**Hospital disinfection robot**

**Who needs it**
Hospital groups and cleaning contractors treat emptied wards and theatres every day. They want one self-driving robot that disinfects with ultraviolet light and peroxide mist and also cleans the air. Their own technicians will look after it.

**Treatment**
- Ultraviolet dose of 15 mJ/cm² at 3 m in 15 minutes, on every side. Light must come from sources up to at least 1.5 m high.
- At least 350 g/h of mist, released 1.8 m or more above the floor
- 2 kg of peroxide solution on board
- At least 120 m³/h of cleaned air

**Size and power**
- In travel: at most 680 x 680 mm on the floor and 1,550 mm high
- At most 80 kg dry
- 24 V system; 2 hours on one charge at 500 W

**Driving**
- 0.7 m/s on hard floors
- Climbs dry ramps of 8 degrees, and stays parked there without power
- Stops short of a stair edge, even on a wet floor

**Safety**
- The ultraviolet light goes out when a person comes near, from any side
- One stop button cuts drives, light and mist; releasing it restarts nothing
- A leak stays inside: hold 110 % of the tank
- No lamp within reach during travel

**Environment and care**
- Peroxide fog, ultraviolet light, daily wiping
- Lamps and filters changed without taking off the body's covers
- Battery changed with the robot standing

**Must fit**
- Our charging dock: two contacts 56 mm apart, 132 mm above the floor, with a beacon at 175 mm

**Making it**
- 300 a year
- We build equipment housings in sheet metal and formed plastic. Our moulding press takes nothing over 150 mm, and assembly is by hand.

---

**Low to travel, high to treat**

Two requirements pull apart. The robot may travel no higher than 1,550 mm, yet it must mist from 1,800 mm. A fixed tall column fails the first, so the top has to rise. I put a head on a mast that sinks into the body. A stroke of 620 mm takes the head's top from about 1,396 to 2,016 mm.

For the lift I compare a belt with a screw. A belt is faster but needs a brake to hold the head when power fails. A Tr16 x 4 screw at about 35 % efficiency locks itself. The motor's 0.8 N m gives 2π x 0.8 x 0.35 / 0.004 = 440 N, against about 135 N of filled head and mast. At 480 rpm it rises 32 mm/s, so the full stroke takes 19 s.

The screw stands 124 mm from the mast's axis. The load therefore tilts the slide with 135 x 0.124 = 17 N m. The carriages are 63 mm apart on two size 15 rails, so each takes about 133 N at rest. A ramp or a hard stop can bend the mast's foot with 40 N m, which with the 17 N m makes it up to about 450 N, still little for that size.

A descending head could trap an arm. I don't clamp the nut to the head; the head hangs under the nut's flange on four shoulder screws. If something stops the head, the nut runs on, leaves a proximity switch and stops. The arm then bears only the head's weight, and the rest of the 28 mm float lets a hand lift the head off.

**Light on every side**

Bare tubes round the body would be simplest, but they would be exposed in travel and awkward to wipe round. I mount them on the backs of doors that turn half a turn about their own middle. Shut, the column is a smooth skin; open, the tubes face the room.

Two doors would leave the sides dark, because a spot 90 degrees off a door is almost hidden by the covers' edges. With three doors no spot is more than 60 degrees off one. Each carries two 25 W tubes, 590 mm long. If a third of the power leaves as 254 nm light, one tube gives 8.3 / (π² x 3²) = 0.094 W/m² at 3 m. Two tubes for 900 s give 17 mJ/cm² before any help from the reflector.

The mast carries three more tubes. Raised, they span about 1,300 to 1,740 mm. Its spine is an aluminium extrusion, a hollow hexagon with six fins, and three of the troughs between the fins are the reflectors. Stainless guards cover these tubes as they sink past the deck. Their slots of 8.4 x 36 mm keep out a 12 mm test finger and leave 85 % of the mesh open.

A self-locking worm motor turns each door through a clutch set to 2 N m. At the door's edge, 81 mm out, that is 25 N, so a caught hand can push it back. A 15 mm square aluminium tube inside the door carries this torque past the glass tubes.

**Peroxide above the electronics**

A tank in the base would keep the weight low, but its hose would have to follow the whole lift. I put the tank in the head, beside the mist. It is 156 mm across and 108 mm high inside, 2.06 litres; 2 kg at 1.13 kg/l needs 1.77. Nine piezo heads of 45 g/h give 405 g/h. They sit in three cups, each with a fan and a nozzle in the lid.

The price is liquid above live parts, so the head's bowl is a catch basin. Up to the head's deck it widens from 91 to 173 mm radius over 60 mm, which is 3.38 litres. The sealed drain pocket and fittings take about 0.2 of that. The tank is HDPE and the cups PP; the deck under them is anodised.

**Ramps, stairs and people**

I count 71 kg filled. On 8 degrees each 160 mm wheel needs 71 x 9.81 x sin 8° x 0.08 / 2 = 3.9 N m. The hub motors give 4.7 continuously, and their spring-applied brakes hold 6.

Four castors carry the body, so the drive wheels need springs to stay on the floor. Each 98 N spring acts on a 215 mm lever against the wheel's 155 mm, giving 136 N, and the wheel adds 31 N of its own weight. At a wet friction of 0.3 the two wheels brake with 100 N, or 1.4 m/s². From 0.8 m/s that takes 0.23 m. Laser sensors look out under the skirt at the floor 580 mm from the axis, about 350 mm ahead of the front castors.

Six radar sensors, each seeing 120 degrees, stand 50 and 70 degrees apart on the column's roof plate. Their contacts hold the lamp relay, so a person or a broken lead puts the light out. The stop button drops a contactor, and a self-holding relay keeps drives, light and mist off until the power button resets it.

**A frame that formed covers can hang on**

At 300 a year I want few tools. The frame is laser-cut aluminium plates, joined by turned pillars and extruded posts. The large covers are 3 mm sheet, vacuum or drape formed, with draft and generous radii, then trimmed. The column and head are ASA, which stands ultraviolet light better than ABS; the base is ABS. Only the mist cup is injection moulded: 900 a year, and it fits the press.

Motors, rails, battery, lamps, fans and sensors are bought. Three coiled leads of 30 turns stretch inside the mast from 630 to 1,250 mm, sliding on a guide rod. Lamp, head and switch leads thus follow the lift without a chain.

Assembly starts at the chassis with wheels, castors and pillars. The base covers and electronics deck follow. The column is built aside with its lift and mast, set on its pillars and closed by its roof. Each lamp door stands in a lower bearing housing, and its upper housing drops in through the roof, so one door can be removed alone. Covers, head and battery come last.

For service, the open doors present their tubes, and two screws free a mast guard. Filters sit behind two latched side doors. Two screws free the rear hatch and two thumb screws the battery's stop; the 9 kg pack then slides out.

**Against the brief**

- Travel size: met, 608 x 590 x 1,396 mm, and at most 680 mm long and wide once the base is widened for the castors.
- Mass: met by my tally of about 69 kg, though my own goal is 60.
- Ultraviolet dose: to be tested; 17 mJ/cm² on paper, with little margin for ageing lamps. Below 89 % of their new output they would miss the 15, so I must measure what the reflector adds and set the tubes' change interval by it. Source height: met, 1.74 m.
- Mist: 405 g/h by the heads' ratings, to be tested in the cups. Release height, about 2.0 m, and 2 kg of solution: met.
- Air: to be tested; I expect 80 m³/h from each of two units.
- Two hours at 500 W on the 24 V system: met by calculation. Iron phosphate cells in a pack of this size hold 40 Ah. 25.6 V x 40 Ah / 500 W is 2.05 h and leaves almost nothing for losses; at 80 % capacity it is 1.6 h, a miss. With 60 Ah they would take half as much room again, more than there is between the pillars and under the base cover. So the pack has nickel manganese cobalt cells of 5 Ah, 7 in series and 12 abreast. They fill 264 x 154 x 70 mm of the 290 x 170 x 118 mm case and 5.9 of its 9 kg. At 80 % capacity they still give 25.2 x 48 / 500 = 2.4 h. The price is that such cells burn more readily, so I buy only a pack that has passed IEC 62619 with its propagation test.
- Speed: met, 95 rpm gives 0.8 m/s.
- Ramp: torque and brakes are enough. Traction needs a friction of 0.29. A dry ramp gives that, but on a wet one the robot could slide, so it takes dry ramps only, as the brief asks. At a ramp's foot a wheel can drop 18 mm, which cuts its load to about 84 N; to be tested.
- Stair edge: 0.23 m of braking within 350 mm, to be tested with the sensors' delay. In reverse only about 220 mm remain behind the castors, so the controller holds reverse travel to 0.5 m/s, which takes 0.5² / (2 x 1.4) = 0.09 m. Castors moved outward by the full 36 mm would cut the room ahead and behind to about 310 and 180 mm.
- Person detection: to be tested through the covers. Stop and restart: met by the circuit.
- Leak: met by calculation, on a level floor with over 3.1 litres against 2.27. On an 8 degree ramp those 2.27 litres stand 47 mm deep in the bowl's middle and 47 + 192 x tan 8° = 74 mm up its low side. Hatch screws near the deck's rim leave room only for thin blocks, whose holes would open at 60 mm, under the liquid, with nothing but the screws to close them. So the screws sit lower, where blocks 9 mm thick fit under the head's deck and the holes end blind. The next way out is the bowl's rim, at 99 mm. A water test follows on every head.
- Lamps covered in travel: met, the doors' tubes face inward and the mast's end at 1,119 mm, under the deck's 1,173 mm. Lamp and filter access, battery change: met by the service steps above. Dock: met, with contacts 56 mm apart at 132 mm and the beacon's sensor at 175 mm.
- Peroxide fog and daily wiping: not shown. Most screws are stainless, but the lift's rails and screw are plain steel in a vented column. They have to become stainless or coated, and the covers need a wiping test.
- Volume of 300 a year: open until I have worked out the forming and assembly hours for about six robots a week. Moulding limit: met by the cup, 112 mm long against 150. The hollow tank, 164 mm across, is too large for the press and must be moulded outside.

Two more weak spots remain. The raised head makes the robot easier to tip, so it rises on level floors only. Even so it stands on just 9 degrees, a miss where 10 is the usual least, so the castors must move outward; how far has to be worked out, and the brief leaves the base 36 mm more all round. And ASA near 254 nm lamps will still age; I want exposure tests before fixing the covers' service life.

I haven't yet put the wider castors, or the stainless or coated lift rails and screw, into the model that follows. I won't release it until they are in.

design.py (build123d, millimetres) builds the pieces and their assembly, and ends with product, the parts list, where each made piece names the folder of its shop programs. Its other words: bodies: what moves as one, the first standing still; joins: how the copies of a body hold; joints: a tree, each at 0 in the pose drawn; stops: copies that meet at the end of a range; couples: gears, screws, belts and cables; rolls: how it runs on the floor; springs: their two ends; cables: drawn only; order: each copy with the way it comes from, and how far; show: about six seconds of the product at work; along: threaded on before the wire is fixed; yearly: how many are made in a year; spec: the ratings, loads, sizes and flows of such a product; drives: what moves each axis; tools: tool points with their payload; unit: two parts of one bought reducer or screw. Part 1 of 6:

FILE: design.py
"""Hospital disinfection robot: ultraviolet tubes, peroxide mist and plasma air cleaning on a self-driving base.

The front is +x. The column has three bays (front, left, right) with a turning lamp door between each two.
Covers and the pieces of a bay or door are drawn about the robot's axis, facing +x, at their true height.
"""

import math
from functools import cache

from build123d import *


# ---------------------------------------------------------------- sizes of the skin
# A profile is a list of (r, z) or (r, z, corner radius), with the material on its left.
WALL = 3  # all formed covers
SEAM, BOND = 0.2, 0.1  # between two covers; a glue line
BAYS = (0, 120, 240)
SIDE_BAYS = (120, 240)
DOORS = (60, 180, 300)

BASE_R, BASE_Z, BASE_TOP = 294, 49, 200
BAND_Z = (112, 152)
TUB = [(0, BASE_Z), (290.5, BASE_Z, 12), (BASE_R, BAND_Z[0])]
NECK_R, NECK_TOP = 170, 238
BASE_COVER = [(BASE_R, BAND_Z[1]), (291.5, BASE_TOP - 1, 8), (252, BASE_TOP + 3, 20), (240, BASE_TOP, 20), (NECK_R, BASE_TOP, 6), (NECK_R - 2, NECK_TOP)]
BUMPER_Z, BUMPER_R, BUMPER_ARC = (67, 97), 304, 110
BRUSH_R, BRUSH_Z, BRUSH_T, TUFTS = 271, 16, 4, 120
SONAR_STEP, SONAR_Z, SONAR_D, SONAR_PITCH = 40, 130, 20, 24
SONARS, HATCH_SONARS = [k * SONAR_STEP for k in range(-3, 4)], (-SONAR_STEP / 2, SONAR_STEP / 2)
BATTERY_SILL, BATTERY_HATCH_SCREW = 64, (25, 101)  # the hatch in the base's rear; its screws: angle to each side, height
DOCK_Z, DOCK_WINDOW, DOCK_D = 175, (50, 18, 1.5), 12  # the dock sensor's window: wide, high, thick

COLUMN_R, SILL, COLUMN_TOP = 238, 418, 1197.5
HEM, DRUM_R, DRUM_Z = 262, 222, 231
TRAY = [(0, DRUM_Z), (DRUM_R - 1, DRUM_Z, 5), (DRUM_R + 1, HEM, 4), (BASE_R + 6, HEM, 4), (BASE_R + 8, HEM + 10)]
TRAY_R, TRAY_HOLE_R, TRAY_SCREW_Z = 290, NECK_R + 2, 243
# The skirt is formed apart from the column's covers and butts on them at the doors' sill
SKIRT = [(BASE_R + 1, HEM), (292, 318, 45), (242, 378, 70), (COLUMN_R, SILL)]
FLAT_X, FLAT_R = 222, 480  # the crowned flats of the side bays
SKIRT_FLAT = [(290, 330), (225, 392, 40), (FLAT_X, SILL)]
COLUMN_FLAT = [(FLAT_X, SILL), (FLAT_X, 1178, 14), (FLAT_X + 26, 1204)]
POD_X = 178
POD = [(101, 322), (99, 366, 20), (85, 398, 50), (56, SILL)]  # the hood over the lidar
SLOT_Z = (330, 362)
SLOT_APEX, SLOT_ANGLE = 254, 130  # the slot's walls meet here, and open the lidar's view to each side

DOOR_X, DOOR_HALF, DOOR_Z, DOOR_CORNER = 202, 20, (421, 1107), 4  # axis; half the skin's arc; height
COVER_HALF, HEADER_Z = 146.5, 1111  # between the doors, which swing past 3.3 away; above them the covers meet
PANEL_HALF, PANEL_Z, PANEL_GAP = 82, (422, 1109), 2
VENT_HALF, VENT_BAR, VENT_SLOT, VENT_PITCH = 57, 2, 3, 7
VENT_Z, VENT_COUNT = 452, 38  # the lower half is the inlet, the upper the outlet
LATCH_Z, LATCH_W, LATCH_H = 1078, 40, 48

SHIELD = [(535, 240), (600, 246), (700, 249), (800, 251), (900, 255), (1000, 262), (1085, 270), (1210, 271)]  # z, x of its middle
SHIELD_CROWN, SHIELD_HALF, SHIELD_FOOT, SHIELD_BLEND, SHIELD_ROUND = 700, 137, 522, 54, 115
SHIELD_SEAM, SEAM_GROOVE = (126, 536, 96, 650), (2, 0.6)  # the seam round its foot: half width, bottom, radius, top; its groove: diameter, depth
CAMERA_Z, CAMERA_L, CAMERA_W, CAMERA_X = 734, 144, 22, 252
DISH = (62, 125, 5)  # round the camera: half width, half height, depth
BUTTON_Z, BUTTON_D = 1003, 22.3  # the standard hole for a 22 mm button

DECK_TOP, DECK_WELL, MAST_R = 1210, 1173, 90
DECK_ROUND = [(330, 1096), (232, DECK_TOP, 22), (138, DECK_TOP, 20), (114, DECK_WELL, 5), (0, DECK_WELL)]
SCREEN_AT, SCREEN_LEAN, SCREEN = (231, 1149.5), 35, (163, 91)  # x, z of its middle; lean from upright; glass

HEAD_R, HEAD_Z, HEAD_TOP, RIM_Z = 210, 1183, 1393, (1285, 1315)
BOWL = [(0, HEAD_Z), (92, HEAD_Z, 8), (HEAD_R - 1, 1269, 8), (HEAD_R, RIM_Z[0])]
CAP_R, CAP_SEAT = 70, 1384
LID = [(HEAD_R, RIM_Z[1]), (HEAD_R - 1, 1329, 12), (98, HEAD_TOP, 30), (CAP_R, HEAD_TOP)]
LID_SEAT = [(240, 1290), (240, HEAD_TOP + 30), (CAP_R + 30, HEAD_TOP + 8), (CAP_R + 3, HEAD_TOP - 1, 4), (CAP_R + 1.5, CAP_SEAT, 2), (0, CAP_SEAT)]
LID_RINGS, PAD_BLEND, BOSS_BLEND = 48, 36, 56
GRILLE_AT, GRILLE_LEAN, GRILLE, GRILLE_T = (144, 1370), 28, (73, 177), 0.8
NOZZLE_AT, NOZZLE_LEAN, NOZZLE_D = (135, 1384), 22, 42
HATCH_BAY, HATCH_HALF, HATCH_R, HATCH_TOP, HATCH_GAP = 240, 86, (122, 190), 1256, 1
HATCH_SCREW = (31, 1227)  # angle to each side, height: its block fits under the head's deck
STOP_AT, SOCKET_AT, KEY_AT = (208, 349), (162, 322), (180, 345)  # on the skirt: angle, height
SLOT_WALL_START, SLOT_HOLES, SLOT_SCREW, SLOT_BACK = 41, (76, 24, 8), 294, 190  # along a wall; holes: first, count, pitch
CAMERA_EYES = (46, 30, 14, 2, -28)

# ---------------------------------------------------------------- sizes inside, all
CHASSIS_R, CHASSIS_Z, CHASSIS_T = 264, 68, 6
CHASSIS_TOP = CHASSIS_Z + CHASSIS_T
WHEEL_R, WHEEL_W, WHEEL_Y, AXLE_D = 80, 45, 220, 16
# The wheels drop 18, which keeps them on the floor at the foot of a 10 degree ramp while the two anti-tip wheels bridge it.
ARM_Y, ARM_T, PIVOT, SPRING_X, SWING = 176, 28, (155, 96), -60, (-6.8, 3.6)  # pivot: x, z; swing: degrees down, up
ARM_TOP, BRAKE_D, BRAKE_L = 111, 90, 14  # the brake's housing stands out of the hub's outer face
MOTOR_LEAD_Y, MOTOR_NOTCH, MOTOR_CLIP_X, MOTOR_CLIP = 129, (18, 117), 120, (6, 9, 11)  # notch: half width, y of its end; clip: bore, outside, reach to its screw
FORK_L, FORK_GAP, FORK_CHEEKS, FORK_H = 32, 30.2, (14, 9.8), 36  # cheeks: inner (tapped), outer
FORK_HOLES = [(x, y) for x in (-10, 10) for y in (-FORK_GAP / 2 - FORK_CHEEKS[0] / 2, FORK_GAP / 2 + FORK_CHEEKS[1] / 2)]
SPRING = dict(wire=2.5, outer=25, active_coils=15, free_length=112, fitted_length=70)  # 98 N here, 136 N on the wheel
BUFFER_T, ROD_STOP = 4, 125
CASTOR_AT, CASTOR_R, CASTOR_TRAIL, CASTOR_HOLES, CASTOR_T = (166, 140), 25, 23, 48, 2.5  # as far out as they can swivel inside the brush
# On a ramp or in a hard stop the robot nods 2 degrees onto a fixed castor that rides just off the floor at each end. Filled, it then stands
# on 17 degrees along its way and on 14 in any direction. With the head up, which is for level floors only, these are 11 and 9.
ROLLER_X, ROLLER_LIFT, ROLLER_PLATE, ROLLER_HOLES = 240, 3, (40, 60), (28, 48)
BATTERY, BATTERY_X, BATTERY_POLE, BATTERY_PAD = (290, 170, 118), -15, (48, 96, 8), (5, 3.5)  # pole: y, height, length; pad: free, squeezed
STRAP_X, STRAP_T, STRAP_FOOT, STRAP_PLAY = (40, -120), 2, 100, 1
BATTERY_STOP, BATTERY_STOP_SCREW = (26, 100, 30), (16, 35)
LOW_PILLAR, HIGH_PILLARS = (85, 110), ((176, 60), (-150, 92))
COVER_POST, TUB_SPACER_AT, HATCH_BRACKET_R = (196, 102), ((238, 52), (122, 216)), (244, 256)
DRIVER_AT, CONTACTOR_AT = (198, 0), (-166, 140)
DRIVER_EARS, SWITCHGEAR_EARS, COMPUTER_EARS, IMU_EARS = (25, 61), [(28, 0), (-28, 0)], (45, 62), [(27, 0), (-27, 0)]
CONTACT_HALF, CONTACT_Y, CONTACT_X, CONTACT_BOSS = 50, 28, (279, 293), 24
WASHER_T, CONTACT_NUT_H, LUG_T, LUG_L = 1.6, 5.2, 0.8, 21.5

LOW_DECK_R, LOW_DECK_Z, LOW_DECK_T = 275, HEM + WALL, 4
LOW_DECK_TOP = LOW_DECK_Z + LOW_DECK_T
TRAY_SCREWS, TRAY_BRACKET_R, PANEL_BRACKET_R = (0, 90, 180, 270), 202, 214
REAR_X, REAR_GAP, REAR_SCREW = 256, 0.5, (23, 287)  # the skirt's rear panel; its screws: angle to each side, height
LIDAR_X, LIDAR_D, LIDAR_EARS = 238, 58, 37
COMPUTER_AT, IMU_AT, POWER_BOARD_AT, HARNESS_HOLE = (20, 0), (0, 150), (-195, 0), (-105, 0)
POWER_BOARD, MOTION_BOARD, MIST_BOARD, BOARD_T, BOARD_EDGE, BOARD_POST = (120, 150), (150, 90), (70, 80), 2, 5, 8
MOTOR_WAY, FUSE_WAYS = (124, -56), [(-113, 70), (-113, 94)]
FUSE_AT, FUSE = (228, 147), (42, 30, 36)  # behind the rear panel: radius, angle
# The cliff sensors look out under the skirt's hem at the floor 580 from the axis: 350 ahead of the castors, where stopping takes 230 on a wet floor,
# and 220 behind them, where it takes 90 from the 0.5 m/s that the controller allows in reverse.
CLIFFS, CLIFF_LEAN, CLIFF_BEND, CLIFF_RISE, CLIFF_TIP, CLIFF_L, CLIFF_WINDOW = (22, 61, 135, -22, -61, -135), 50, 230, 21, 17, 50, 20
SLOT_BOX_S = 182  # speaker and air probe, along the slot's walls

PLATE_R, PLATE_T, FLOOR_TOP, ROOF_Z, ROOF_FRONT = 231, 6, 404, 1161, 188
FLOOR_Z, ROOF_TOP = FLOOR_TOP - PLATE_T, ROOF_Z + PLATE_T
SKIRT_BLOCKS, COVER_BLOCKS, FRONT_FEET, SIDE_FEET = 18, 47, 22, 12.1  # angles to each side
BLOCK_W, BLOCK_L, BLOCK_T, BLOCK_HOLE, FOOT_H = 24, 24, 12, 14, 30  # hole: from the cover's inside
SKIRT_BLOCK_R = 221
COVER_RIBS, COVER_RIB_Z = 34.5, (440, 1140)  # angle to each side; height
POST, SLOT_LIP, NUT_BAR = (40, 20), 1.8, (8, 3)
RAIL_X, RAIL_Y, RAIL_H, RAIL_PITCH, RAIL_HOLES, REAR_POST_X = 126, 55, 28, 60, 13, 106
STROKE, LEAD, SCREW_X = 620, 4, 124
SLIDE_Z, SLIDE_T, SLIDE_HALF, CARRIAGES, CARRIAGE_HOLES = (410, 535), 10, 75, (441, 504), 26
SLIDE_X = RAIL_X - RAIL_H - SLIDE_T
NUT_BLOCK_Z, NUT_BLOCK_HALF, NUT_BLOCK_L, NUT_D, NUT_PCD, NUT_FLANGE = (437, 467), 34, 45, 28, 38, (48, 12)
# The head hangs under the nut's flange, so that an arm in its way bears only its weight, 135 N. The flange then leaves the float switch,
# which stops the motor within 3; the rest of the float lets a hand lift the head off.
NUT_FLOAT, FLOAT_SWITCH, FLOAT_Y, FLOAT_SCREW_Y = 28, 8, (-6, 34), (22, 29)
NUT_Z = NUT_BLOCK_Z[1] + NUT_FLOAT
NUT_BLOCK_HOLES = [(y, z) for y in (-27, 27) for z in (444, 460)]
MAST_BOLTS = [(y, z) for y in (-11, 11) for z in (440, 520)]
MAST_DOWELS, DOWEL = [(0, 422), (0, 508)], (6, 55)  # in reamed holes, they keep the mast upright
LIFT_BEARING, DOOR_BEARING = (10, 30, 9, 16.4), (15, 32, 9, 20.4)  # 6200 and 6002: bore, outside, width, inner ring
LIFT_CAP, DOOR_CAP = (50, 21, 40), (52, 12, 42)  # across, high, bolt circle; the outer rings slide into H7 seats
LIFT_FLOAT = 2  # the screw's upper bearing stands so far off its cap's shoulder, and floats
DOOR_CUP, CUP_FLANGE, CLUTCH, CLUTCH_Z = 38, (58, 4, 48), (26, 52, 6), 1119  # flange: across, thick, bolt circle; clutch: across, long, bores
LIFT_MOTOR_Z, MOTOR_PLATE_T, MOTOR_POSTS, COUPLING_Z = 354, 5, (14, 36), (362, 392)
BUFFER_Y = 45
SENSOR_L, SENSOR_GAP = 40, 1.5  # the proximity switches reach 4; their threads set the gap

SPINE_FLAT, SPINE_WALL, SPINE_FIN, SPINE_PORT, SPINE_Z = 48, 2, 2.2, 41.5, 412
MAST_CAP_T, SLEEVE_T, SLEEVE_Z, SLEEVE_SCREWS = 8, 1.5, 545, (45, 135, 225, 315)
MAST_TUBE, DOOR_TUBE, TUBE_D, TUBE_RISE, TUBE_PINS = 437, 590, 26, 22, 12.7  # T8 tubes with G13 caps, 18 and 24 inches long
MAST_TUBE_Z, HOLDER_SCREW = 900, 16
MAST_WINDOW, LAMP_GUARD = (58.6, 482), (58, 480)  # degrees, height: the whole mouth of a trough
LAMP_GUARD_T, GUARD_POST, HOLDER_FOOT = 1, 35, 3
MESH_SLOT, MESH_BAR, MESH_COUNT = (8.4, 36), (1, 2), (9, 12)  # across, along: 85 % open, and no finger enters
GUIDE_D, GUIDE_TOP, GUIDE_THREAD, COIL_R, COILS = 10, 1110, 13, 19, (120, 240, 0)  # the coiled leads round their rod: head, lamps, float switch
GLAND_D, GLAND_H, FLOAT_WIRE_Z, CLAMP_Y, CLAMP_WAYS, CLAMP_H = 12, 22, 565, -17, ((7, 4), (-7, 3)), 12  # ways: y, diameter
DOOR_TUBE_Y, DOOR_MIDDLE = 33, sum(DOOR_Z) / 2
END_PLATE_T, END_PLATE_Z, RIB_T, RIB_X, REFLECTOR_T = 4, 427, 12, 210, 1
RIB_Z = (END_PLATE_Z + END_PLATE_T, DOOR_MIDDLE - RIB_T / 2, 2 * DOOR_MIDDLE - END_PLATE_Z - END_PLATE_T - RIB_T)
RIB_SCREW, RIB_PILOT_Y, PIVOT_PCD, PIVOT_FLANGE = (218, 50), 14, 32, (44, 4)
REFLECTOR = [(189, -78), (RIB_X, -58, 2.5), (RIB_X, 58, 2.5), (189, 78)]
DOOR_MOTOR_HOLES, DOOR_MOTOR_PLATE_T = [(x, y) for x in (-25, 8) for y in (-9, 9)], 4
DOOR_TARGET = (DOOR_X, 40)  # a steel screw's head under the door, for its two proximity switches
DOOR_SENSOR_TIP = DOOR_Z[0] - FLOOR_TOP - SENSOR_GAP
DOOR_STOP, DOOR_STOP_SLEEVE = (-10, -65), (6.4, 12, 20)  # a screw's head on a sleeve ends the door's turn: x, y from the door's axis; bore, outside, long
END_PLATE_X, END_PLATE_HALF = (178, 226), (24, 57, 72)  # half widths: at its back, inside the stop's way, over the horns
DOOR_SPINE, DOOR_SPINE_PLAY = (15, 1), 0.2  # square tube: side, wall; its glue line in the ribs

SHEET_T, BAY_X, BAY_HALF, BAY_Z, BAY_FRONT = 1.5, REAR_POST_X + POST[1] / 2, 80.5, (434, 1105), 212
BOX_X, BOX_Z, BOX_LIP, BOX_HALF = 196, (454, 738), 20, 77
AIR_SEAL_T, DIVIDER_SEAL = 3, (9, 6.5)  # foam: the first is squeezed to 2 beside the air box; the second free, squeezed
FLANGE_Y = BAY_HALF - SHEET_T  # the inside of the bay panel's flanges
STAY_HOLE, STAY_EYE_Z = (-28, 1090), 1010
FILTER_Z, FILTER, PLASMA_Z, AIR_FAN_Z, DIVIDER_Z = 517, (124, 106, 40), (574, 602), 673, (578, 588)
BALLAST_Y, BALLAST_Z, BALLAST_L = 44, 920, 200
BAY_SCREWS = [(y, z) for y in (-10, 10) for z in (480, 1070)]
BOX_SCREWS = [(y, z) for y in (-50, 50) for z in (BOX_Z[0] - 12, BOX_Z[1] + 12)]
BAY_CABLE_Y, BAY_CABLE_Z = 46, (640, 785)
FRONT_PLATE_X, FRONT_PLATE_T, FRONT_PLATE_Z, MOTION_BOARD_Z = RAIL_X + POST[0], 3, (430, 1140), 610
FRONT_PLATE_SCREWS = [(y, z) for y in (-RAIL_Y, RAIL_Y) for z in (450, 1120)]
HINGE, HINGE_LUG, HINGE_HALF, HINGE_FOOT_X, LATCH_TRAVEL = (214.5, 425.6), 12, 25, 192, 10  # the service doors' pin: x, z
WIPER_T, DECK_SCREW_R, CRADLE_X = 3, 103, 232

HEAD_POST_R, HEAD_DECK_R, HEAD_DECK_Z, HEAD_DECK_T, POST_SEAL_T = 72, 172, 1247, 4, 1
HEAD_DECK_TOP, HEAD_POST_L = HEAD_DECK_Z + HEAD_DECK_T, HEAD_DECK_Z - HEAD_Z - WALL - POST_SEAL_T
TANK_R, TANK_TOP, TANK_WALL, TANK_MOUTH, TANK_POST_R, LID_SCREW_R, TANK_PORT = 82, 1367, 4, 54, 92, 55, (-41, -41)  # 2 litres
TANK_CLAMP_Z, TANK_PAD, TANK_PAD_R = 1377, (20, 30, 15), 62  # the pads and the neck's grommet take up 2 % of the moulded tank's height
FILLER_BORE, FILLER_D, FILLER_FLANGE, FILLER_Z, OUTLET_R = 40, 46, (64, 3), 1358, 11
CUP_X, CUP, CUP_Y, CUP_CORNER, CUP_WALL, CUP_LID_T = 131, (72, 112, 81.5), 18, 16, 2.5, 6  # 48 of air over the liquid for the fountains; y = 0 is the chimney
CUP_GASKET, CHIMNEY_SEAL = (5, 3.5), (3, 2)  # thickness: free, squeezed
CUP_GASKET_W = 6
CUP_TOP = HEAD_DECK_TOP + CUP[2] + CUP_GASKET[1]
CUP_SPIGOTS, CUP_SPIGOT_L = [(-23, 44), (-23, 59)], 18  # for 6 x 4 tubing
MIST_HEADS, MIST_FAN_Y, CHIMNEY = [(-14, -16), (14, 0), (-14, 16)], 53, (32, 2)
BAFFLE_Y, BAFFLE_H, BAFFLE_END = 35, 66, 26
CUP_HOLE, TUBE_PORT, TUBE_WAY = 16.4, 6.5, (99, 24)  # the way lies in the hatch's bay
HEAD_BAY_X, HOOD, HOOD_POST = 134, (92, 96, 2), 55  # mist board and pump
POCKET_X, POCKET_HALF, POCKET_TOP, POCKET_DRAFT = 110, 52, 1242, 5  # the drain pocket's room behind the hatch: back wall, half width, roof
POCKET_WALL, POCKET_CORNER, POCKET_EDGE, POCKET_ROOT = 2, 10, 6, 6  # its wall; its radii: upright, round the roof, at the flange
POCKET_FLANGE_R, POCKET_FLANGE_X, POCKET_FLANGE_HALF, POCKET_FLANGE_TOP = (94, 201), 70, 99, 1268  # the flange laps 11 or more on the bowl
HEAD_DECK_RELIEF = (161, 38)  # the deck's rim clears the flange: radius, angle to each side
TAP_AT, TAP_THREAD, TAP_SHANK, TAP_HOLE, TAP_NUT = (-20, 1224), 10, 11, 10.5, (14, 5)  # y, z on the pocket's back wall; M10 x 1; nut: across, high
TAP_INLET, TAP_OUTLET = 24, (8, 20)  # tips of the barbs: behind the tap's shoulder; before it, aside
TAP_SEAL, TAP_GROOVE = (12, 1.5), (2, 1.15)  # O-ring: bore, cord; its groove: wide, deep

DECK_BUSH, FLOOR_BUSH, PANEL_BUSH, SPINE_BUSH, PIVOT_BUSH = (18, LOW_DECK_T), (28, PLATE_T), (24, SHEET_T), (10, SPINE_WALL), (9, 6)  # where cables pass metal: hole, grip

# ---------------------------------------------------------------- ISO metric screws
PITCH = {3: 0.5, 4: 0.7, 5: 0.8, 6: 1, 8: 1.25}
CLEARANCE = {3: 3.4, 4: 4.5, 5: 5.5, 6: 6.6, 8: 9}
CAP_HEAD = {3: 5.5, 4: 7, 5: 8.5, 6: 10, 8: 13}
TAPPING_CLEARANCE, CLINCH_HOLE = 3.9, 5.4  # for ST3.5; for a self-clinching nut M4
EAR_T, RIM_EAR_T = 4, 4.5  # mounting ears of the bought units; of those whose screws end over the tray's rim

# Where each board's connectors stand, as x, y on the board
PLUG_H = 10
POWER_PLUGS = {"switched": (51, 54), "ground": (51, 38), "battery": (51, 20), "charge": (51, 2), "socket": (51, -16), "coil": (51, -30), "computer": (51, -43), "control": (51, -57),
               "lamps": (-51, 54), "air": (-51, 34), "motion": (-51, 16), "mist": (-51, -2), "presence": (-51, -18), "key": (-51, -34), "stop": (-51, -50), "reset": (-38, -68)}
MOTION_PLUGS = {"supply": (66, 20), "lift motor": (66, -12), "door 1": (-66, 24), "door 2": (-66, 0), "door 3": (-66, -24),
                "lift low": (46, -38), "lift high": (-44, -38), "sensors 1": (44, 38), "sensors 2": (22, 38), "sensors 3": (0, 38), "float": (22, -38)}
MIST_PLUGS = {"level": (-28, 18), "heads 1": (-28, 0), "heads 2": (-28, -17), "heads 3": (0, -33), "fans": (0, 33), "pump": (28, -16), "cup level": (28, -1), "supply": (28, 16)}


# ---------------------------------------------------------------- drawing helpers
ON = (Align.CENTER, Align.CENTER, Align.MIN)
UNDER = (Align.CENTER, Align.CENTER, Align.MAX)
CUT, KEEP = Mode.SUBTRACT, Mode.INTERSECT
DOWN = Rot(180, 0, 0)  # z turned to -z
OUT, IN = Rot(0, 90, 0), Rot(0, -90, 0)  # z turned to +x, to -x
LEFT, RIGHT = Rot(-90, 0, 0), Rot(90, 0, 0)  # z turned to +y, to -y


def sin(angle):
    return math.sin(math.radians(angle))


def cos(angle):
    return math.cos(math.radians(angle))


def polar(r, angle):
    return r * cos(angle), r * sin(angle)


def circle_of(r, angles):
    return [polar(r, a) for a in angles]


def both_sides(*points):
    """Each point and its mirror image across the robot's middle."""
    return [(p[0], side * p[1], *p[2:]) for p in points for side in (1, -1)]


def corners(x, y):
    return both_sides((x, y), (-x, y))


def at(points, z=0, turn=Location()):
    """Places at (x, y) points on one level."""
    return [Pos(x, y, z) * turn for x, y in points]


def facing(points, x, turn=OUT):
    """Places at (y, z) points on an upright face."""
    return [Pos(x, y, z) * turn for y, z in points]


def around(angles, *places):
    return [Rot(0, 0, a) * place for a in angles for place in places or [Location()]]


def leaning(x, z, lean):
    """A place whose z leans outward from upright."""
    return Pos(x, 0, z) * Rot(0, lean, 0)


def path(points, closed=False):
    """Lines through the points, with an arc wherever a point gives a radius."""
    spots, stops = [Vector(*p[:2]) for p in points], []
    for k, (spot, p) in enumerate(zip(spots, points)):
        if len(p) > 2 and p[2] > 0 and (closed or 0 < k < len(points) - 1):
            back, on = (spots[k - 1] - spot).normalized(), (spots[(k + 1) % len(spots)] - spot).normalized()
            half = back.get_angle(on) / 2
            leg = p[2] * cos(half) / sin(half)
            stops.append((spot + back * leg, spot + (back + on).normalized() * (p[2] / sin(half) - p[2]), spot + on * leg))
        else:
            stops.append((spot,))
    edges = []
    for k, stop in enumerate(stops):
        if len(stop) > 1:
            edges.append(Edge.make_three_point_arc(*stop))
        following = stops[(k + 1) % len(stops)][0]
        if (closed or k < len(stops) - 1) and (following - stop[-1]).length > 1e-6:
            edges.append(Edge.make_line(stop[-1], following))
    return Wire(edges)


def outline(points):
    face = Face(path(points, closed=True))
    return face if face.normal_at().Z > 0 else -face


def inset(profile, depth):
    """The profile moved into its material; corner radii keep their centres."""
    spots = [Vector(*p[:2]) for p in profile]
    ways = [(b - a).normalized() for a, b in zip(spots, spots[1:])]
    moved = []
    for spot, p, a, b in zip(spots, profile, [ways[0], *ways], [*ways, ways[-1]]):
        q = spot + Vector(-a.Y - b.Y, a.X + b.X) * (depth / (1 + a.dot(b)))
        moved.append((q.X, q.Y, *[max(r - depth * math.copysign(1, a.cross(b).Z), 0) for r in p[2:]]))
    return moved


def run_on(profile, length):
    """The profile with its free ends drawn on, past where a cover is trimmed."""
    def further(end, before):
        q = Vector(*end[:2]) + (Vector(*end[:2]) - Vector(*before[:2])).normalized() * length
        return (q.X, q.Y) if abs(end[0]) > 1e-6 else (0, end[1])
    return [further(profile[0], profile[1]), *profile[1:-1], further(profile[-1], profile[-2])]


def turned(profile, depth=0, past=0):
    """The solid of revolution inside a profile, less a skin of that depth."""
    points = run_on(inset(profile, depth), past + depth)
    points = [(0, points[0][1])] * (points[0][0] > 0) + points + [(0, points[-1][1])] * (points[-1][0] > 0)
    return Solid.revolve(Plane.XZ * outline(points), 360, Axis.Z)


def arc_of(section, angle):
    """A section of (r, z) swept through an angle, evenly to each side of +x."""
    return Solid.revolve(Plane.XZ * outline(section), angle, Axis.Z).rotate(Axis.Z, -angle / 2)


def slab(z0, z1, x0=-400, x1=400):
    return Solid.make_box(x1 - x0, 800, z1 - z0, Plane((x0, -400, z0)))


def where(profile, z, depth=0):
    """The place on a profile at that height; its z points out of the surface."""
    line = path(run_on(inset(profile, depth), 10))
    spot = line.edges().sort_by(lambda e: abs(z - min(max(z, e.bounding_box().min.Y), e.bounding_box().max.Y)))[0]
    low, high = (0, 1) if (spot @ 0).Y < (spot @ 1).Y else (1, 0)
    for _ in range(30):
        middle = (low + high) / 2
        low, high = (middle, high) if (spot @ middle).Y < z else (low, middle)
    way = (spot % low) * math.copysign(1, (spot % low).Y)
    return leaning((spot @ low).X, z, math.degrees(math.atan2(way.Y, -way.X)))


def bore(places, d, depth, above=0):
    """Holes down from each place."""
    with Locations(*[place * Pos(0, 0, above) for place in places]):
        Cylinder(d / 2, depth + above, align=UNDER, mode=CUT)


def clear(places, d, depth):
    bore(places, CLEARANCE[d], depth, above=1)


def countersunk(places, d, depth):
    """For ISO 10642 heads."""
    clear(places, d, depth)
    with Locations(*places):
        Cone(0.5 * d, 1.12 * d, 0.62 * d, align=UNDER, mode=CUT)


def tapped(places, d, depth, blind=False):
    """A blind hole is drilled three pitches deeper than its thread."""
    bore(places, d, depth, above=0 if blind else 1)
    if blind:
        bore(places, d - PITCH[d], depth + 3 * PITCH[d])


def rod(d, z0, z1, place=Location(), mode=Mode.ADD):
    with Locations(place * Pos(0, 0, z0)):
        Cylinder(d / 2, z1 - z0, align=ON, mode=mode)


def block(x, y, z, mode=Mode.ADD):
    """A box between two x, two y and two z; a single number stands for so much to each side."""
    x, y, z = [v if isinstance(v, tuple) else (-v, v) for v in (x, y, z)]
    with Locations((sum(x) / 2, sum(y) / 2, sum(z) / 2)):
        Box(x[1] - x[0], y[1] - y[0], z[1] - z[0], mode=mode)


def spin(section):
    """Turns a closed section of (r, z) about z."""
    revolve(Plane.XZ * outline(section), Axis.Z)


def strip(line, thickness):
    """The section of a bent sheet, which lies to the left of the line."""
    return outline([*line, *inset(line, thickness)[::-1]])


def window(points):
    """A rounded rectangle between two corners."""
    (x0, y0), (x1, y1), r = points
    return outline([(x0, y0, r), (x1, y0, r), (x1, y1, r), (x0, y1, r)])


def sector(r0, r1, start, end):
    """A window between two radii and two angles, with straight sides and round corners."""
    return outline([(*polar(r, angle), 8) for r, angle in ((r0, start), (r1, start), (r1, end), (r0, end))])


def board_holes(size):
    return corners(size[0] / 2 - BOARD_EDGE, size[1] / 2 - BOARD_EDGE)


def on_wall(side, along, behind=0, z=0):
    """A place by the lidar slot's left (1) or right (-1) wall; its y points in behind the wall."""
    return Pos(SLOT_APEX, 0, z) * Rot(0, 0, side * SLOT_ANGLE) * Pos(along, side * behind, 0) * Rot(0, 0, 90 - 90 * side)


def on_skirt(angle, z):
    return Rot(0, 0, angle) * where(SKIRT, z)


def radius_at(profile, z, depth=0):
    return where(profile, z, depth).position.X


# ---------------------------------------------------------------- bodies of the formed covers
# depth 0 is the outside, depth WALL the inside (which is the forming tool)
PAST = 12  # how far a body runs on beyond its cover's trimmed edge


def crowned_flat(profile, depth):
    """All that lies behind a side bay's flat."""
    centre = FLAT_X - FLAT_R
    return Pos(centre, 0, 0) * turned([(p[0] - centre, *p[1:]) for p in profile], depth, 3 * PAST).rotate(Axis.Z, 180)


@cache
def skirt_body(depth):
    with BuildPart() as body:
        add(turned(SKIRT, depth, PAST).rotate(Axis.Z, 180))
        low_flat = [(SKIRT_FLAT[0][0] + 30, HEM - 20), *SKIRT_FLAT]
        for bay in around(SIDE_BAYS):
            add(bay * crowned_flat(low_flat, depth), mode=KEEP)
        add(Pos(POD_X, 0, 0) * turned(POD, depth).rotate(Axis.Z, 180))
    return body.part


def ease(t):
    return (1 - math.cos(math.pi * min(max(t, 0), 1))) / 2


def shield_x(y, z):
    """The shield's face: a crowned front that blends into the column along a U, with a dish round the camera."""
    def line(h):
        (z0, x0), (z1, x1) = next(pair for pair in zip(SHIELD, SHIELD[1:]) if h <= pair[1][0] or pair[1] == SHIELD[-1])
        return x0 + (x1 - x0) * (h - z0) / (z1 - z0)
    front = sum(line(z + k) for k in range(-30, 31, 10)) / 7 - y * y / (2 * SHIELD_CROWN)
    front -= DISH[2] * ease(1 - math.hypot(y / DISH[0], (z - CAMERA_Z) / DISH[1]))
    column = math.sqrt(COLUMN_R**2 - y * y) - 1.5
    inside = SHIELD_ROUND - math.hypot(max(abs(y) - SHIELD_HALF + SHIELD_ROUND, 0), max(SHIELD_FOOT + SHIELD_ROUND - z, 0))
    return column + (front - column) * ease(inside / SHIELD_BLEND)


def shield_point(y, z, depth=0):
    normal = Vector(1, shield_x(y - 0.5, z) - shield_x(y + 0.5, z), shield_x(y, z - 0.5) - shield_x(y, z + 0.5))
    return Vector(shield_x(y, z), y, z) - normal.normalized() * depth


@cache
def shield_body(depth):
    """Lofted through level sections."""
    ys = [(SHIELD_HALF + 3) * k / 20 for k in range(-20, 21)]
    zs = [SHIELD_FOOT - 8 + 16 * k for k in range(46)]
    sections = [Wire([Edge.make_spline([shield_point(y, z, depth) for y in ys], parameters=list(range(len(ys))))]) for z in zs]
    return Solid.extrude(Shell.make_loft(sections).faces()[0], (-120, 0, 0))


def column(depth):
    return Solid.make_cylinder(COLUMN_R - depth, COLUMN_TOP - SILL + 2 * (PAST + depth), Plane((0, 0, SILL - PAST - depth))).rotate(Axis.Z, 180)


@cache
def front_body(depth):
    with BuildPart() as body:
        add(column(depth))
        add(shield_body(depth))
    return body.part


@cache
def side_body(depth):
    with BuildPart() as body:
        add(column(depth))
        add(crowned_flat(COLUMN_FLAT, depth), mode=KEEP)
    return body.part


SCREEN_PLACE = leaning(*SCREEN_AT, 90 - SCREEN_LEAN)


def slope_x(z):
    return SCREEN_AT[0] + (SCREEN_AT[1] - z) * sin(SCREEN_LEAN) / cos(SCREEN_LEAN)


DECK_SIDE = [(slope_x(1100) + 13, 1058), (slope_x(1100), 1100, 30), (slope_x(DECK_TOP + 0.5), DECK_TOP + 0.5, 36), (-300, DECK_TOP + 0.5)]  # nose, screen slope, top


@cache
def deck_body(depth):
    side = run_on(inset(DECK_SIDE, depth), PAST + depth)
    with BuildPart() as body:
        extrude(Plane.XZ * outline([*side, (side[-1][0], side[0][1])]), amount=400, both=True)
        add(turned([(DECK_ROUND[0][0] + 10, 1020), *DECK_ROUND], depth).rotate(Axis.Z, 180), mode=KEEP)
    return body.part


def deck_underside(x):
    """Height of the deck's underside over the console."""
    return Edge.make_line((x, 1000), (x, 1300)).distance_to_with_closest_points(path(inset(DECK_SIDE, WALL)))[1].Y


@cache
def console_edge():
    """The edge along which deck and front cover meet, from the front's middle to the left."""
    edge = []
    for y in (0, 30, 60, 80, 88, 94, 99, 104, 109, 114, 119, 124, 129, 134, 140, 146, 152):
        z = 1100
        for _ in range(4):
            x = max(shield_x(y, z), math.sqrt(COLUMN_R**2 - y * y))
            z = deck_underside(x)
        edge.append((x, y, z))
    return edge


GRILLE_PLACE = leaning(*GRILLE_AT, GRILLE_LEAN)
NOZZLE_PLACE = leaning(*NOZZLE_AT, NOZZLE_LEAN)


def flat_top(spot, angle, centre, lean, size, radius, blend):
    """For a point of the lid's cone: how far above it a leaning, flat top lies, and how fully the lid follows it there."""
    x, y = polar(spot.X, angle)
    beside = math.hypot(max(abs(x - centre[0]) / cos(lean) - size[0] / 2, 0), max(abs(y) - size[1] / 2, 0)) - radius
    return centre[1] - (x - centre[0]) * sin(lean) / cos(lean) - spot.Y, ease(1 - beside / blend)


@cache
def lid_rings():
    """Points of the lid's face, ring by ring from the rim inward: a cone, from which grille pads and nozzle bosses blend out."""
    line, rings = path(run_on(LID, PAST)), []
    for k in range(LID_RINGS + 1):
        spot, lifts = line @ (k / LID_RINGS), []
        fade = ease((spot.X - CAP_R - 8) / 25) * sin(90 * min(max(HEAD_R - 1.5 - spot.X, 0) / 13, 1))
        for angle in range(0, 61, 2):
            pad, on_pad = flat_top(spot, angle, GRILLE_AT, GRILLE_LEAN, GRILLE, 0, PAD_BLEND)
            boss, on_boss = flat_top(spot, 60 - angle, NOZZLE_AT, NOZZLE_LEAN, (0, 0), NOZZLE_D / 2 - 3, BOSS_BLEND)
            lifts.append(fade * (pad * on_pad * (1 - on_boss) + boss * on_boss * (1 - on_pad)) / (1 - on_pad * on_boss))
        rings.append([Vector(*polar(spot.X, 2 * i), spot.Y + lift) for i, lift in enumerate(3 * (lifts + lifts[-2:0:-1]))])
    return rings


@cache
def lid_body(depth):
    rings, sections = lid_rings(), []
    for k, ring in enumerate(rings):
        below, above = rings[max(k - 1, 0)], rings[min(k + 1, LID_RINGS)]
        points = [p - (ring[(i + 1) % len(ring)] - ring[i - 1]).cross(above[i] - below[i]).normalized() * depth for i, p in enumerate(ring)]
        sections.append(Wire([Edge.make_spline(points[24:] + points[:24], periodic=True, parameters=list(range(len(points) + 1)))]))
    with BuildPart() as body:
        add(Solid.make_loft(sections))
        add(turned(LID_SEAT, depth), mode=KEEP)
    return body.part


# ---------------------------------------------------------------- covers of the base
SIDES = [Rot(0, 0, 0), Rot(0, 0, 180)]
CASTORS = corners(*CASTOR_AT)
ROLLERS = [(ROLLER_X, 0), (-ROLLER_X, 0)]
TUB_SPACERS = [spot for place in TUB_SPACER_AT for spot in corners(*place)]
BUMPER_LEAD, BUMPER_LEAD_D = Pos(radius_at(TUB, 86), 0, 86) * OUT, 5


def tub_openings():
    castors = [Pos(*p) * Face(Wire.make_circle(44)) for p in CASTORS]
    half = [(40, 146, 8), (40, 191, 8), (86, 191, 8), (86, 249, 8), (50, 260, 8)]
    wheels = [side * outline(half + [(-x, y, r) for x, y, r in half[::-1]]) for side in SIDES]
    return castors + wheels + [Pos(*p) * window([(-CASTOR_R - 1, -20), (CASTOR_R + 1, 20), 8]) for p in ROLLERS]


def make_base_tub():
    with BuildPart() as tub:
        add(turned(TUB, 0, PAST))
        add(turned(TUB, WALL, PAST), mode=CUT)
        add(slab(BASE_Z - 1, BAND_Z[0] - BOND), mode=KEEP)
        add(slab(BATTERY_SILL, BASE_TOP, x1=-REAR_X), mode=CUT)
        extrude([Pos(0, 0, BASE_Z - 1) * f for f in tub_openings()], amount=WALL + 2, mode=CUT)
        clear(at(TUB_SPACERS, BASE_Z + WALL), 5, WALL + 1)
        bore([BUMPER_LEAD], BUMPER_LEAD_D, WALL + 1, above=1)
    return tub.part


def on_band(y, z):
    """Two places on the band's face, so far to each side."""
    return [Rot(0, 0, s * math.degrees(y / BASE_R)) * Pos(BASE_R, 0, z) * OUT for s in (1, -1)]


SONAR_EYES, CONTACT_Z = on_band(SONAR_PITCH / 2, SONAR_Z), sum(BAND_Z) / 2
BAND_ARC, HATCH_BAND_ARC = 360 - 2 * math.degrees(math.acos(REAR_X / BASE_R)), 2 * math.degrees(math.acos((REAR_X + REAR_GAP) / BASE_R))
BAND_HOLES = [(around(SONARS, *SONAR_EYES), SONAR_D + 0.5)]
HATCH_BAND_HOLES = [(around(HATCH_SONARS, *SONAR_EYES), SONAR_D + 0.5), (on_band(CONTACT_Y + 0.3, CONTACT_Z), CONTACT_BOSS + 1)]


def base_band(arc, holes):
    with BuildPart() as band:
        add(arc_of([(BASE_R - WALL, BAND_Z[0]), (BASE_R, BAND_Z[0]), (BASE_R, BAND_Z[1]), (BASE_R - WALL, BAND_Z[1])], arc))
        for places, d in holes:
            bore(places, d, WALL + 1, above=1)
    return band.part


def make_sensor_band():
    """Open at the rear, where the battery hatch closes it."""
    return base_band(BAND_ARC, BAND_HOLES)


def make_hatch_band():
    """The sensor band's rear part, which comes off with the battery hatch and stiffens it where the dock presses."""
    return base_band(HATCH_BAND_ARC, HATCH_BAND_HOLES)


def make_base_cover():
    with BuildPart() as cover:
        add(turned(BASE_COVER, 0, PAST))
        add(turned(BASE_COVER, WALL, PAST), mode=CUT)
        add(slab(BAND_Z[1] + SEAM, NECK_TOP, -REAR_X), mode=KEEP)
    return cover.part


RECESS_Z = (BAND_Z[0] - 1, BAND_Z[1] + 1)
BATTERY_HATCH = [(radius_at(TUB, BATTERY_SILL), BATTERY_SILL), (radius_at(TUB, RECESS_Z[0] - WALL), RECESS_Z[0] - WALL, 5), *[(BASE_R - WALL, z, 2) for z in RECESS_Z],
                 (radius_at(BASE_COVER, RECESS_Z[1] + WALL), RECESS_Z[1] + WALL, 5), BASE_COVER[1], BASE_COVER[2][:2]]
DOCK_PLACE, BATTERY_HATCH_SIDES = where(BASE_COVER, DOCK_Z), (BATTERY_HATCH_SCREW[0], -BATTERY_HATCH_SCREW[0])
BATTERY_HATCH_SCREW_PLACE = where(TUB, BATTERY_HATCH_SCREW[1])
BATTERY_HATCH_HOLES = [*HATCH_BAND_HOLES, ([DOCK_PLACE], DOCK_D + 0.5), ([BUMPER_LEAD], BUMPER_LEAD_D), (around(BATTERY_HATCH_SIDES, BATTERY_HATCH_SCREW_PLACE), CLEARANCE[4])]

def make_battery_hatch():
    """Two screws free it, with the rear safety edge, and the battery slides out of the standing robot."""
    with BuildPart() as hatch:
        add(turned(BATTERY_HATCH, 0, PAST).rotate(Axis.Z, 180))
        add(turned(BATTERY_HATCH, WALL, PAST).rotate(Axis.Z, 180), mode=CUT)
        add(slab(BATTERY_SILL + REAR_GAP, NECK_TOP, REAR_X + REAR_GAP), mode=KEEP)
        for places, d in BATTERY_HATCH_HOLES:
            bore(places, d, 2 * WALL + 1, above=1)
    return hatch.part


CONTACTS = facing([(y, CONTACT_Z) for y in (CONTACT_Y, -CONTACT_Y)], CONTACT_X[1])


def make_contact_block():
    """Bonded inside the battery hatch; its two bosses come through the band."""
    with BuildPart() as part:
        block((CONTACT_X[0], BASE_R), CONTACT_HALF, (BAND_Z[0] + WALL, BAND_Z[1] - WALL))
        rod(2 * (BASE_R - 2 * WALL - BOND), *BAND_Z, SIDES[1], KEEP)
        for contact in CONTACTS:
            rod(CONTACT_BOSS, CONTACT_X[0] - CONTACT_X[1], 0, contact)
        clear(CONTACTS, 6, 20)
    return part.part


def make_cover_boss():
    """Bonded under the base cover, for a post."""
    with BuildPart() as boss:
        rod(30, 0, BLOCK_T)
        tapped([Pos(0, 0, BLOCK_T)], 5, BLOCK_T)
    return boss.part


TRAY_SCREW = where(TRAY, TRAY_SCREW_Z)
CLIFF_PLACE = leaning(CLIFF_BEND + CLIFF_RISE * cos(CLIFF_LEAN), LOW_DECK_TOP + CLIFF_RISE * sin(CLIFF_LEAN), 180 - CLIFF_LEAN)
CLIFF_WINDOWS = circle_of(CLIFF_PLACE.position.X + (CLIFF_PLACE.position.Z - HEM - WALL / 2) * sin(CLIFF_LEAN) / cos(CLIFF_LEAN), CLIFFS)


def make_skirt_tray():
    with BuildPart() as tray:
        add(turned(TRAY))
        add(turned(TRAY, WALL), mode=CUT)
        rod(2 * TRAY_R, DRUM_Z - 1, HEM + WALL + 1, mode=KEEP)
        rod(2 * TRAY_HOLE_R, DRUM_Z - 1, HEM, mode=CUT)
        clear(around(TRAY_SCREWS, TRAY_SCREW), 4, WALL + 1)
        bore(at(CLIFF_WINDOWS, HEM + WALL), CLIFF_WINDOW, WALL + 1, above=1)
    return tray.part


# ---------------------------------------------------------------- skirt and lidar slot
def slot_plan(behind=0):
    """What lies in front of the slot's two walls."""
    apex = SLOT_APEX - behind / sin(SLOT_ANGLE)
    x, y = apex + 420 * cos(SLOT_ANGLE), 420 * sin(SLOT_ANGLE)
    return outline([(apex, 0), (x, -y), (400, -y), (400, y), (x, y)])


STOP_PLACE, SOCKET_PLACE, KEY_PLACE = [on_skirt(*spot) for spot in (STOP_AT, SOCKET_AT, KEY_AT)]
REAR_ANGLES = (180 - REAR_SCREW[0], 180 + REAR_SCREW[0])
REAR_SCREWS = [on_skirt(angle, REAR_SCREW[1]) for angle in REAR_ANGLES]
REAR_HOLES = [(SIDES[1] * place, d) for place, d in [(SOCKET_PLACE, 19.2), (KEY_PLACE, 12.2), *[(screw, CLEARANCE[4]) for screw in REAR_SCREWS]]]


def make_skirt():
    with BuildPart() as skirt:
        add(skirt_body(0))
        add(skirt_body(WALL), mode=CUT)
        add(slab(HEM, SILL, -REAR_X), mode=KEEP)
        extrude(Pos(0, 0, SLOT_Z[0]) * slot_plan(), amount=SLOT_Z[1] - SLOT_Z[0], mode=CUT)
        bore([STOP_PLACE], BUTTON_D, 2 * WALL, above=WALL)
    return skirt.part


def make_rear_panel():
    """Two screws open the way to the main fuse, the power board and the plugs of the column's harness."""
    with BuildPart() as panel:
        add(turned(SKIRT, 0, PAST).rotate(Axis.Z, 180))
        add(turned(SKIRT, WALL, PAST).rotate(Axis.Z, 180), mode=CUT)
        add(slab(HEM, SILL, REAR_X + REAR_GAP), mode=KEEP)
        for place, d in REAR_HOLES:
            bore([place], d, 2 * WALL, above=WALL)
    return panel.part


def slot_plate(z):
    """Fills the skirt in front of the slot's walls."""
    with BuildSketch() as inside:
        Circle(radius_at(SKIRT, z + WALL, WALL) - 0.4)
        if z > SLOT_Z[0]:
            with Locations((POD_X, 0)):
                Circle(radius_at(POD, z + WALL, WALL) - 0.4)
    with BuildSketch() as plate:
        add(slot_plan(WALL))
        add(outline([(SLOT_BACK, -90), (260, -90), (260, 90), (SLOT_BACK, 90)]))
        add(inside.sketch, mode=KEEP)
    return Pos(0, 0, z) * plate.sketch


def make_slot_floor():
    with BuildPart() as floor:
        extrude(slot_plate(SLOT_Z[0] - WALL), amount=WALL)
        bore([Pos(LIDAR_X, 0, SLOT_Z[0])], LIDAR_D + 1, WALL)
    return floor.part


def make_slot_roof():
    with BuildPart() as roof:
        extrude(slot_plate(SLOT_Z[1]), amount=WALL)
    return roof.part


def make_slot_wall():
    """Lies flat, x along the wall; perforated for the speaker and the air probe."""
    def end(z):
        across = SLOT_APEX * sin(SLOT_ANGLE)
        return -SLOT_APEX * cos(SLOT_ANGLE) + math.sqrt(radius_at(SKIRT, z, WALL) ** 2 - across**2) - 1, z
    first, count, pitch = SLOT_HOLES
    middle = sum(SLOT_Z) / 2
    with BuildPart() as wall:
        with BuildSketch():
            add(outline([(SLOT_WALL_START, SLOT_Z[0]), end(SLOT_Z[0]), end(SLOT_Z[1]), (SLOT_WALL_START, SLOT_Z[1])]))
            with Locations(*[(first + pitch * (k + row % 2 / 2), middle + 6 * (row - 1.5)) for row in range(4) for k in range(count)]):
                Circle(1.8, mode=CUT)
            with Locations((SLOT_SCREW, middle)):
                Circle(CLEARANCE[4] / 2, mode=CUT)
        extrude(amount=WALL / 2, both=True)
    return wall.part


def make_skirt_block():
    with BuildPart() as part:
        block((SKIRT_BLOCK_R - 10, 250), BLOCK_W / 2, (FLOOR_TOP, FLOOR_TOP + BLOCK_T))
        add(turned(SKIRT, WALL, PAST).rotate(Axis.Z, 180), mode=KEEP)
        clear([Pos(SKIRT_BLOCK_R, 0, FLOOR_TOP + BLOCK_T)], 4, BLOCK_T)
    return part.part


# ---------------------------------------------------------------- covers of the column
COVER_BACK = COLUMN_R * cos(60) + SEAM  # the three covers meet over the doors' middles
ACROSS = Plane.YZ.offset(100)  # what is routed out of a cover is drawn on this plane


def door_notches():
    return [outline([(s * COVER_HALF, SILL - 20), (s * 230, SILL - 20), (s * 230, HEADER_Z), (s * COVER_HALF, HEADER_Z, 4)]) for s in (1, -1)]


def console_notch():
    points = [(y, z - 0.5) for _, y, z in console_edge()]
    points = [(-y, z) for y, z in points[:0:-1]] + points
    top = COLUMN_TOP + 30
    return Face(Wire([Edge.make_spline(points), *Wire.make_polygon([points[-1], (points[-1][0], top), (points[0][0], top), points[0]], close=False).edges()]))


def camera_outline(gap=0):
    half = CAMERA_W / 2 + gap
    return window([(-half, CAMERA_Z - CAMERA_L / 2 - gap), (half, CAMERA_Z + CAMERA_L / 2 + gap), half - 0.5])


def panel_notch():
    half, top = PANEL_HALF + PANEL_GAP, PANEL_Z[1] + PANEL_GAP
    return outline([(-half, SILL - 20), (half, SILL - 20), (half, top, 4), (-half, top, 4)])


BUTTON_PLACE = Pos(shield_point(0, BUTTON_Z)) * Rot(0, 90 + math.degrees(math.atan(shield_x(0, BUTTON_Z + 0.5) - shield_x(0, BUTTON_Z - 0.5))), 0)


def column_cover(body, openings):
    with BuildPart() as cover:
        add(body(0))
        add(body(WALL), mode=CUT)
        add(slab(SILL + SEAM, COLUMN_TOP, COVER_BACK), mode=KEEP)
        extrude([ACROSS * f for f in openings], amount=200, dir=(1, 0, 0), mode=CUT)
    return cover.part


def seam_line():
    """The middle of the round groove that parts the shield's foot from the column."""
    half, bottom, radius, top = SHIELD_SEAM
    line = path([(-half, top), (-half, bottom, radius), (half, bottom, radius), (half, top)])
    lift = SEAM_GROOVE[0] / 2 - SEAM_GROOVE[1]
    spots = [line @ (k / 20) for k in range(21)]
    def face(y, z):
        return max(shield_x(y, z), math.sqrt(COLUMN_R**2 - y * y))
    return Edge.make_spline([Vector(face(p.X, p.Y), p.X, p.Y) + Vector(1, face(p.X - 0.5, p.Y) - face(p.X + 0.5, p.Y), 0).normalized() * lift for p in spots])


def make_front_cover():
    seam = seam_line()
    with BuildPart() as cover:
        add(column_cover(front_body, [*door_notches(), console_notch(), camera_outline(0.8)]))
        bore([BUTTON_PLACE], BUTTON_D, 2 * WALL, above=WALL)
        sweep(Face(Wire.make_circle(SEAM_GROOVE[0] / 2, Plane(seam @ 0, x_dir=(1, -1, 0), z_dir=(0, 0, -1)))), path=seam, mode=CUT)
    return cover.part


def make_side_cover():
    return column_cover(side_body, [*door_notches(), panel_notch()])


def make_cover_rib():
    """Bonded on edge behind a side cover's narrow leg, it keeps the leg out of the lamp door's way."""
    with BuildPart() as rib:
        extrude(outline([(0, COVER_RIB_Z[0]), (0, COVER_RIB_Z[1]), (-BLOCK_L, COVER_RIB_Z[1] - 60), (-BLOCK_L, COVER_RIB_Z[0] + 60)]), amount=WALL / 2, both=True)
    return rib.part


def cover_block(height, hole):
    """Bonded inside a cover; its face lies on x = 0."""
    with BuildPart() as part:
        with BuildSketch():
            with Locations((WALL - COLUMN_R, 0)):
                Circle(COLUMN_R - WALL)
            add(outline([(-BLOCK_L, -BLOCK_W / 2, 3), (1, -BLOCK_W / 2), (1, BLOCK_W / 2), (-BLOCK_L, BLOCK_W / 2, 3)]), mode=KEEP)
        extrude(amount=height)
        bore([Pos(-BLOCK_HOLE, 0, height)], hole, height)
    return part.part


def make_cover_block():
    return cover_block(BLOCK_T, CLEARANCE[4])


def make_cover_foot():
    """Drops over the head of a screw in the floor."""
    return cover_block(FOOT_H, CAP_HEAD[4] + 0.5)


CAMERA_SCREWS = [(0, CAMERA_Z + s * (CAMERA_L / 2 + 10)) for s in (1, -1)]


def make_camera_cradle():
    with BuildPart() as cradle:
        extrude(Plane.YZ.offset(CRADLE_X) * window([(-20, CAMERA_Z - CAMERA_L / 2 - 19), (20, CAMERA_Z + CAMERA_L / 2 + 19), 8]), amount=40)
        add(shield_body(WALL), mode=KEEP)
        extrude(ACROSS * camera_outline(0.5), amount=200, mode=CUT)
        bore(facing(CAMERA_SCREWS, CRADLE_X, IN), 2.3, 9)
    return cradle.part


def deck_plan():
    points = [(x, y) for x, y, _ in console_edge()[:-2]]
    points = [(x, -y) for x, y in points[:0:-1]] + points
    return Face(Wire([Edge.make_spline(points), Edge.make_three_point_arc(points[-1], (-COLUMN_R, 0), points[0])]))


def screen_outline(gap=0):
    return window([(-SCREEN[1] / 2 - gap, -SCREEN[0] / 2 - gap), (SCREEN[1] / 2 + gap, SCREEN[0] / 2 + gap), 2 + gap])


DECK_SCREWS = circle_of(DECK_SCREW_R, range(30, 360, 60))
DECK_HOLE_R = MAST_R + 4


def make_top_deck():
    with BuildPart() as deck:
        add(deck_body(0))
        add(deck_body(WALL), mode=CUT)
        extrude(Pos(0, 0, 1060) * deck_plan(), amount=200, dir=(0, 0, 1), mode=KEEP)
        rod(2 * DECK_HOLE_R, 1100, DECK_TOP, mode=CUT)
        extrude(SCREEN_PLACE * screen_outline(0.3), amount=2 * WALL, both=True, mode=CUT)
        clear(at(DECK_SCREWS, DECK_WELL), 4, WALL + 1)
    return deck.part


# ---------------------------------------------------------------- service doors
FLAT_AXIS = Pos(FLAT_X - FLAT_R, 0, 0)


def flat_band(half, z0, z1, r0=FLAT_R - WALL, r1=FLAT_R):
    """A strip of the crowned flat, so far to each side."""
    return FLAT_AXIS * arc_of([(r0, z0), (r1, z0), (r1, z1), (r0, z1)], 2 * math.degrees(math.asin(half / FLAT_R)))


LATCH_HOLE = (LATCH_W / 2 + 0.4, LATCH_Z - LATCH_H / 2 - 0.2, LATCH_Z + LATCH_H / 2 + 0.2)  # half width, bottom, top


def make_service_door():
    inner, outer = [math.degrees(math.asin(y / FLAT_R)) for y in (VENT_BAR, VENT_HALF)]
    slot = arc_of([(FLAT_R - 5, 0), (FLAT_R + 2, 0), (FLAT_R + 2, VENT_SLOT), (FLAT_R - 5, VENT_SLOT)], outer - inner)
    turn = (inner + outer) / 2
    edge = math.degrees(math.asin(PANEL_HALF / FLAT_R))
    with BuildPart() as door:
        with BuildSketch(Plane((FLAT_X - FLAT_R, 0, PANEL_Z[0]))):
            with BuildLine():
                outside, inside = [Spline(circle_of(r, [edge * k / 3 for k in range(-3, 4)])) for r in (FLAT_R, FLAT_R - WALL)]
                Line(outside @ 0, inside @ 0)
                Line(outside @ 1, inside @ 1)
            make_face()
        extrude(amount=PANEL_Z[1] - PANEL_Z[0], dir=(0, 0, 1))
        add([FLAT_AXIS * Rot(0, 0, s * turn) * Pos(0, 0, VENT_Z + k * VENT_PITCH) * slot for k in range(VENT_COUNT) for s in (1, -1)], mode=CUT)
        add(flat_band(*LATCH_HOLE, FLAT_R - 5, FLAT_R + 2), mode=CUT)
    return door.part


HINGE_PINS, HINGE_BORE = [Pos(HINGE[0], 0, HINGE[1]) * side * Pos(0, 0, HINGE_HALF) for side in (LEFT, RIGHT)], 3.1


def make_hinge_lug():
    x, z = HINGE
    with BuildPart() as lug:
        extrude(Plane.XZ * outline([(x - 3.5, z - 3.5, 3.4), (FLAT_X, z - 3.5), (FLAT_X, z + 23), (x + 1, z + 23), (x - 3.5, z + 8)]), amount=HINGE_LUG, both=True)
        rod(2 * (FLAT_R - WALL), z - 10, z + 30, FLAT_AXIS, KEEP)
        bore(HINGE_PINS[:1], 3.3, 2 * HINGE_HALF)
    return lug.part


HINGE_SCREWS = both_sides((HINGE_FOOT_X, 15))


def make_hinge_foot():
    x, z = HINGE
    back = HINGE_FOOT_X - 8
    with BuildPart() as foot:
        extrude(Plane.XZ * outline([(back, FLOOR_TOP), (x - 12, FLOOR_TOP), (x - 12, z - 3.5, 2), (x + 3.4, z - 3.5, 3.3), (x + 3.4, z + 3.5, 3.3), (back, z + 3.5, 4)]), amount=HINGE_HALF, both=True)
        block((x - 7, x + 10), HINGE_LUG + 0.3, (FLOOR_TOP, z + 10), CUT)
        bore(HINGE_PINS, HINGE_BORE, HINGE_HALF - HINGE_LUG)
        bore(at(HINGE_SCREWS, FLOOR_TOP, DOWN), 2.8, 13)
    return foot.part


# ---------------------------------------------------------------- covers of the head
def hatch_outline(gap=0):
    with BuildSketch() as hatch:
        Circle(HATCH_R[1] + gap)
        Circle(HATCH_R[0] - gap, mode=CUT)
        add(outline([(0, -HATCH_HALF - gap), (220, -HATCH_HALF - gap), (220, HATCH_HALF + gap), (0, HATCH_HALF + gap)]), mode=KEEP)
        fillet(hatch.vertices().filter_by(lambda v: abs(v.Y) > 1), 6 + gap)
    return hatch.face()


HATCH_SCREW_PLACE, HATCH_PILOT = where(BOWL, HATCH_SCREW[1]), 2.3
TAP_PLACE = Pos(0, TAP_AT[0]) * leaning(POCKET_X, POCKET_TOP, 90 + POCKET_DRAFT) * Pos((POCKET_TOP - TAP_AT[1]) / cos(POCKET_DRAFT), 0)
HATCH_SIDES = (HATCH_SCREW[0], -HATCH_SCREW[0])
HEAD_POSTS = circle_of(HEAD_POST_R, range(0, 360, 90))
HEAD_WAY = GLAND_D + 0.5  # a gland shuts it, and washers the posts' holes: the bowl is a bund for all that tank and cups hold


def bowl_shell():
    return turned(BOWL, 0, PAST) - turned(BOWL, WALL, PAST)
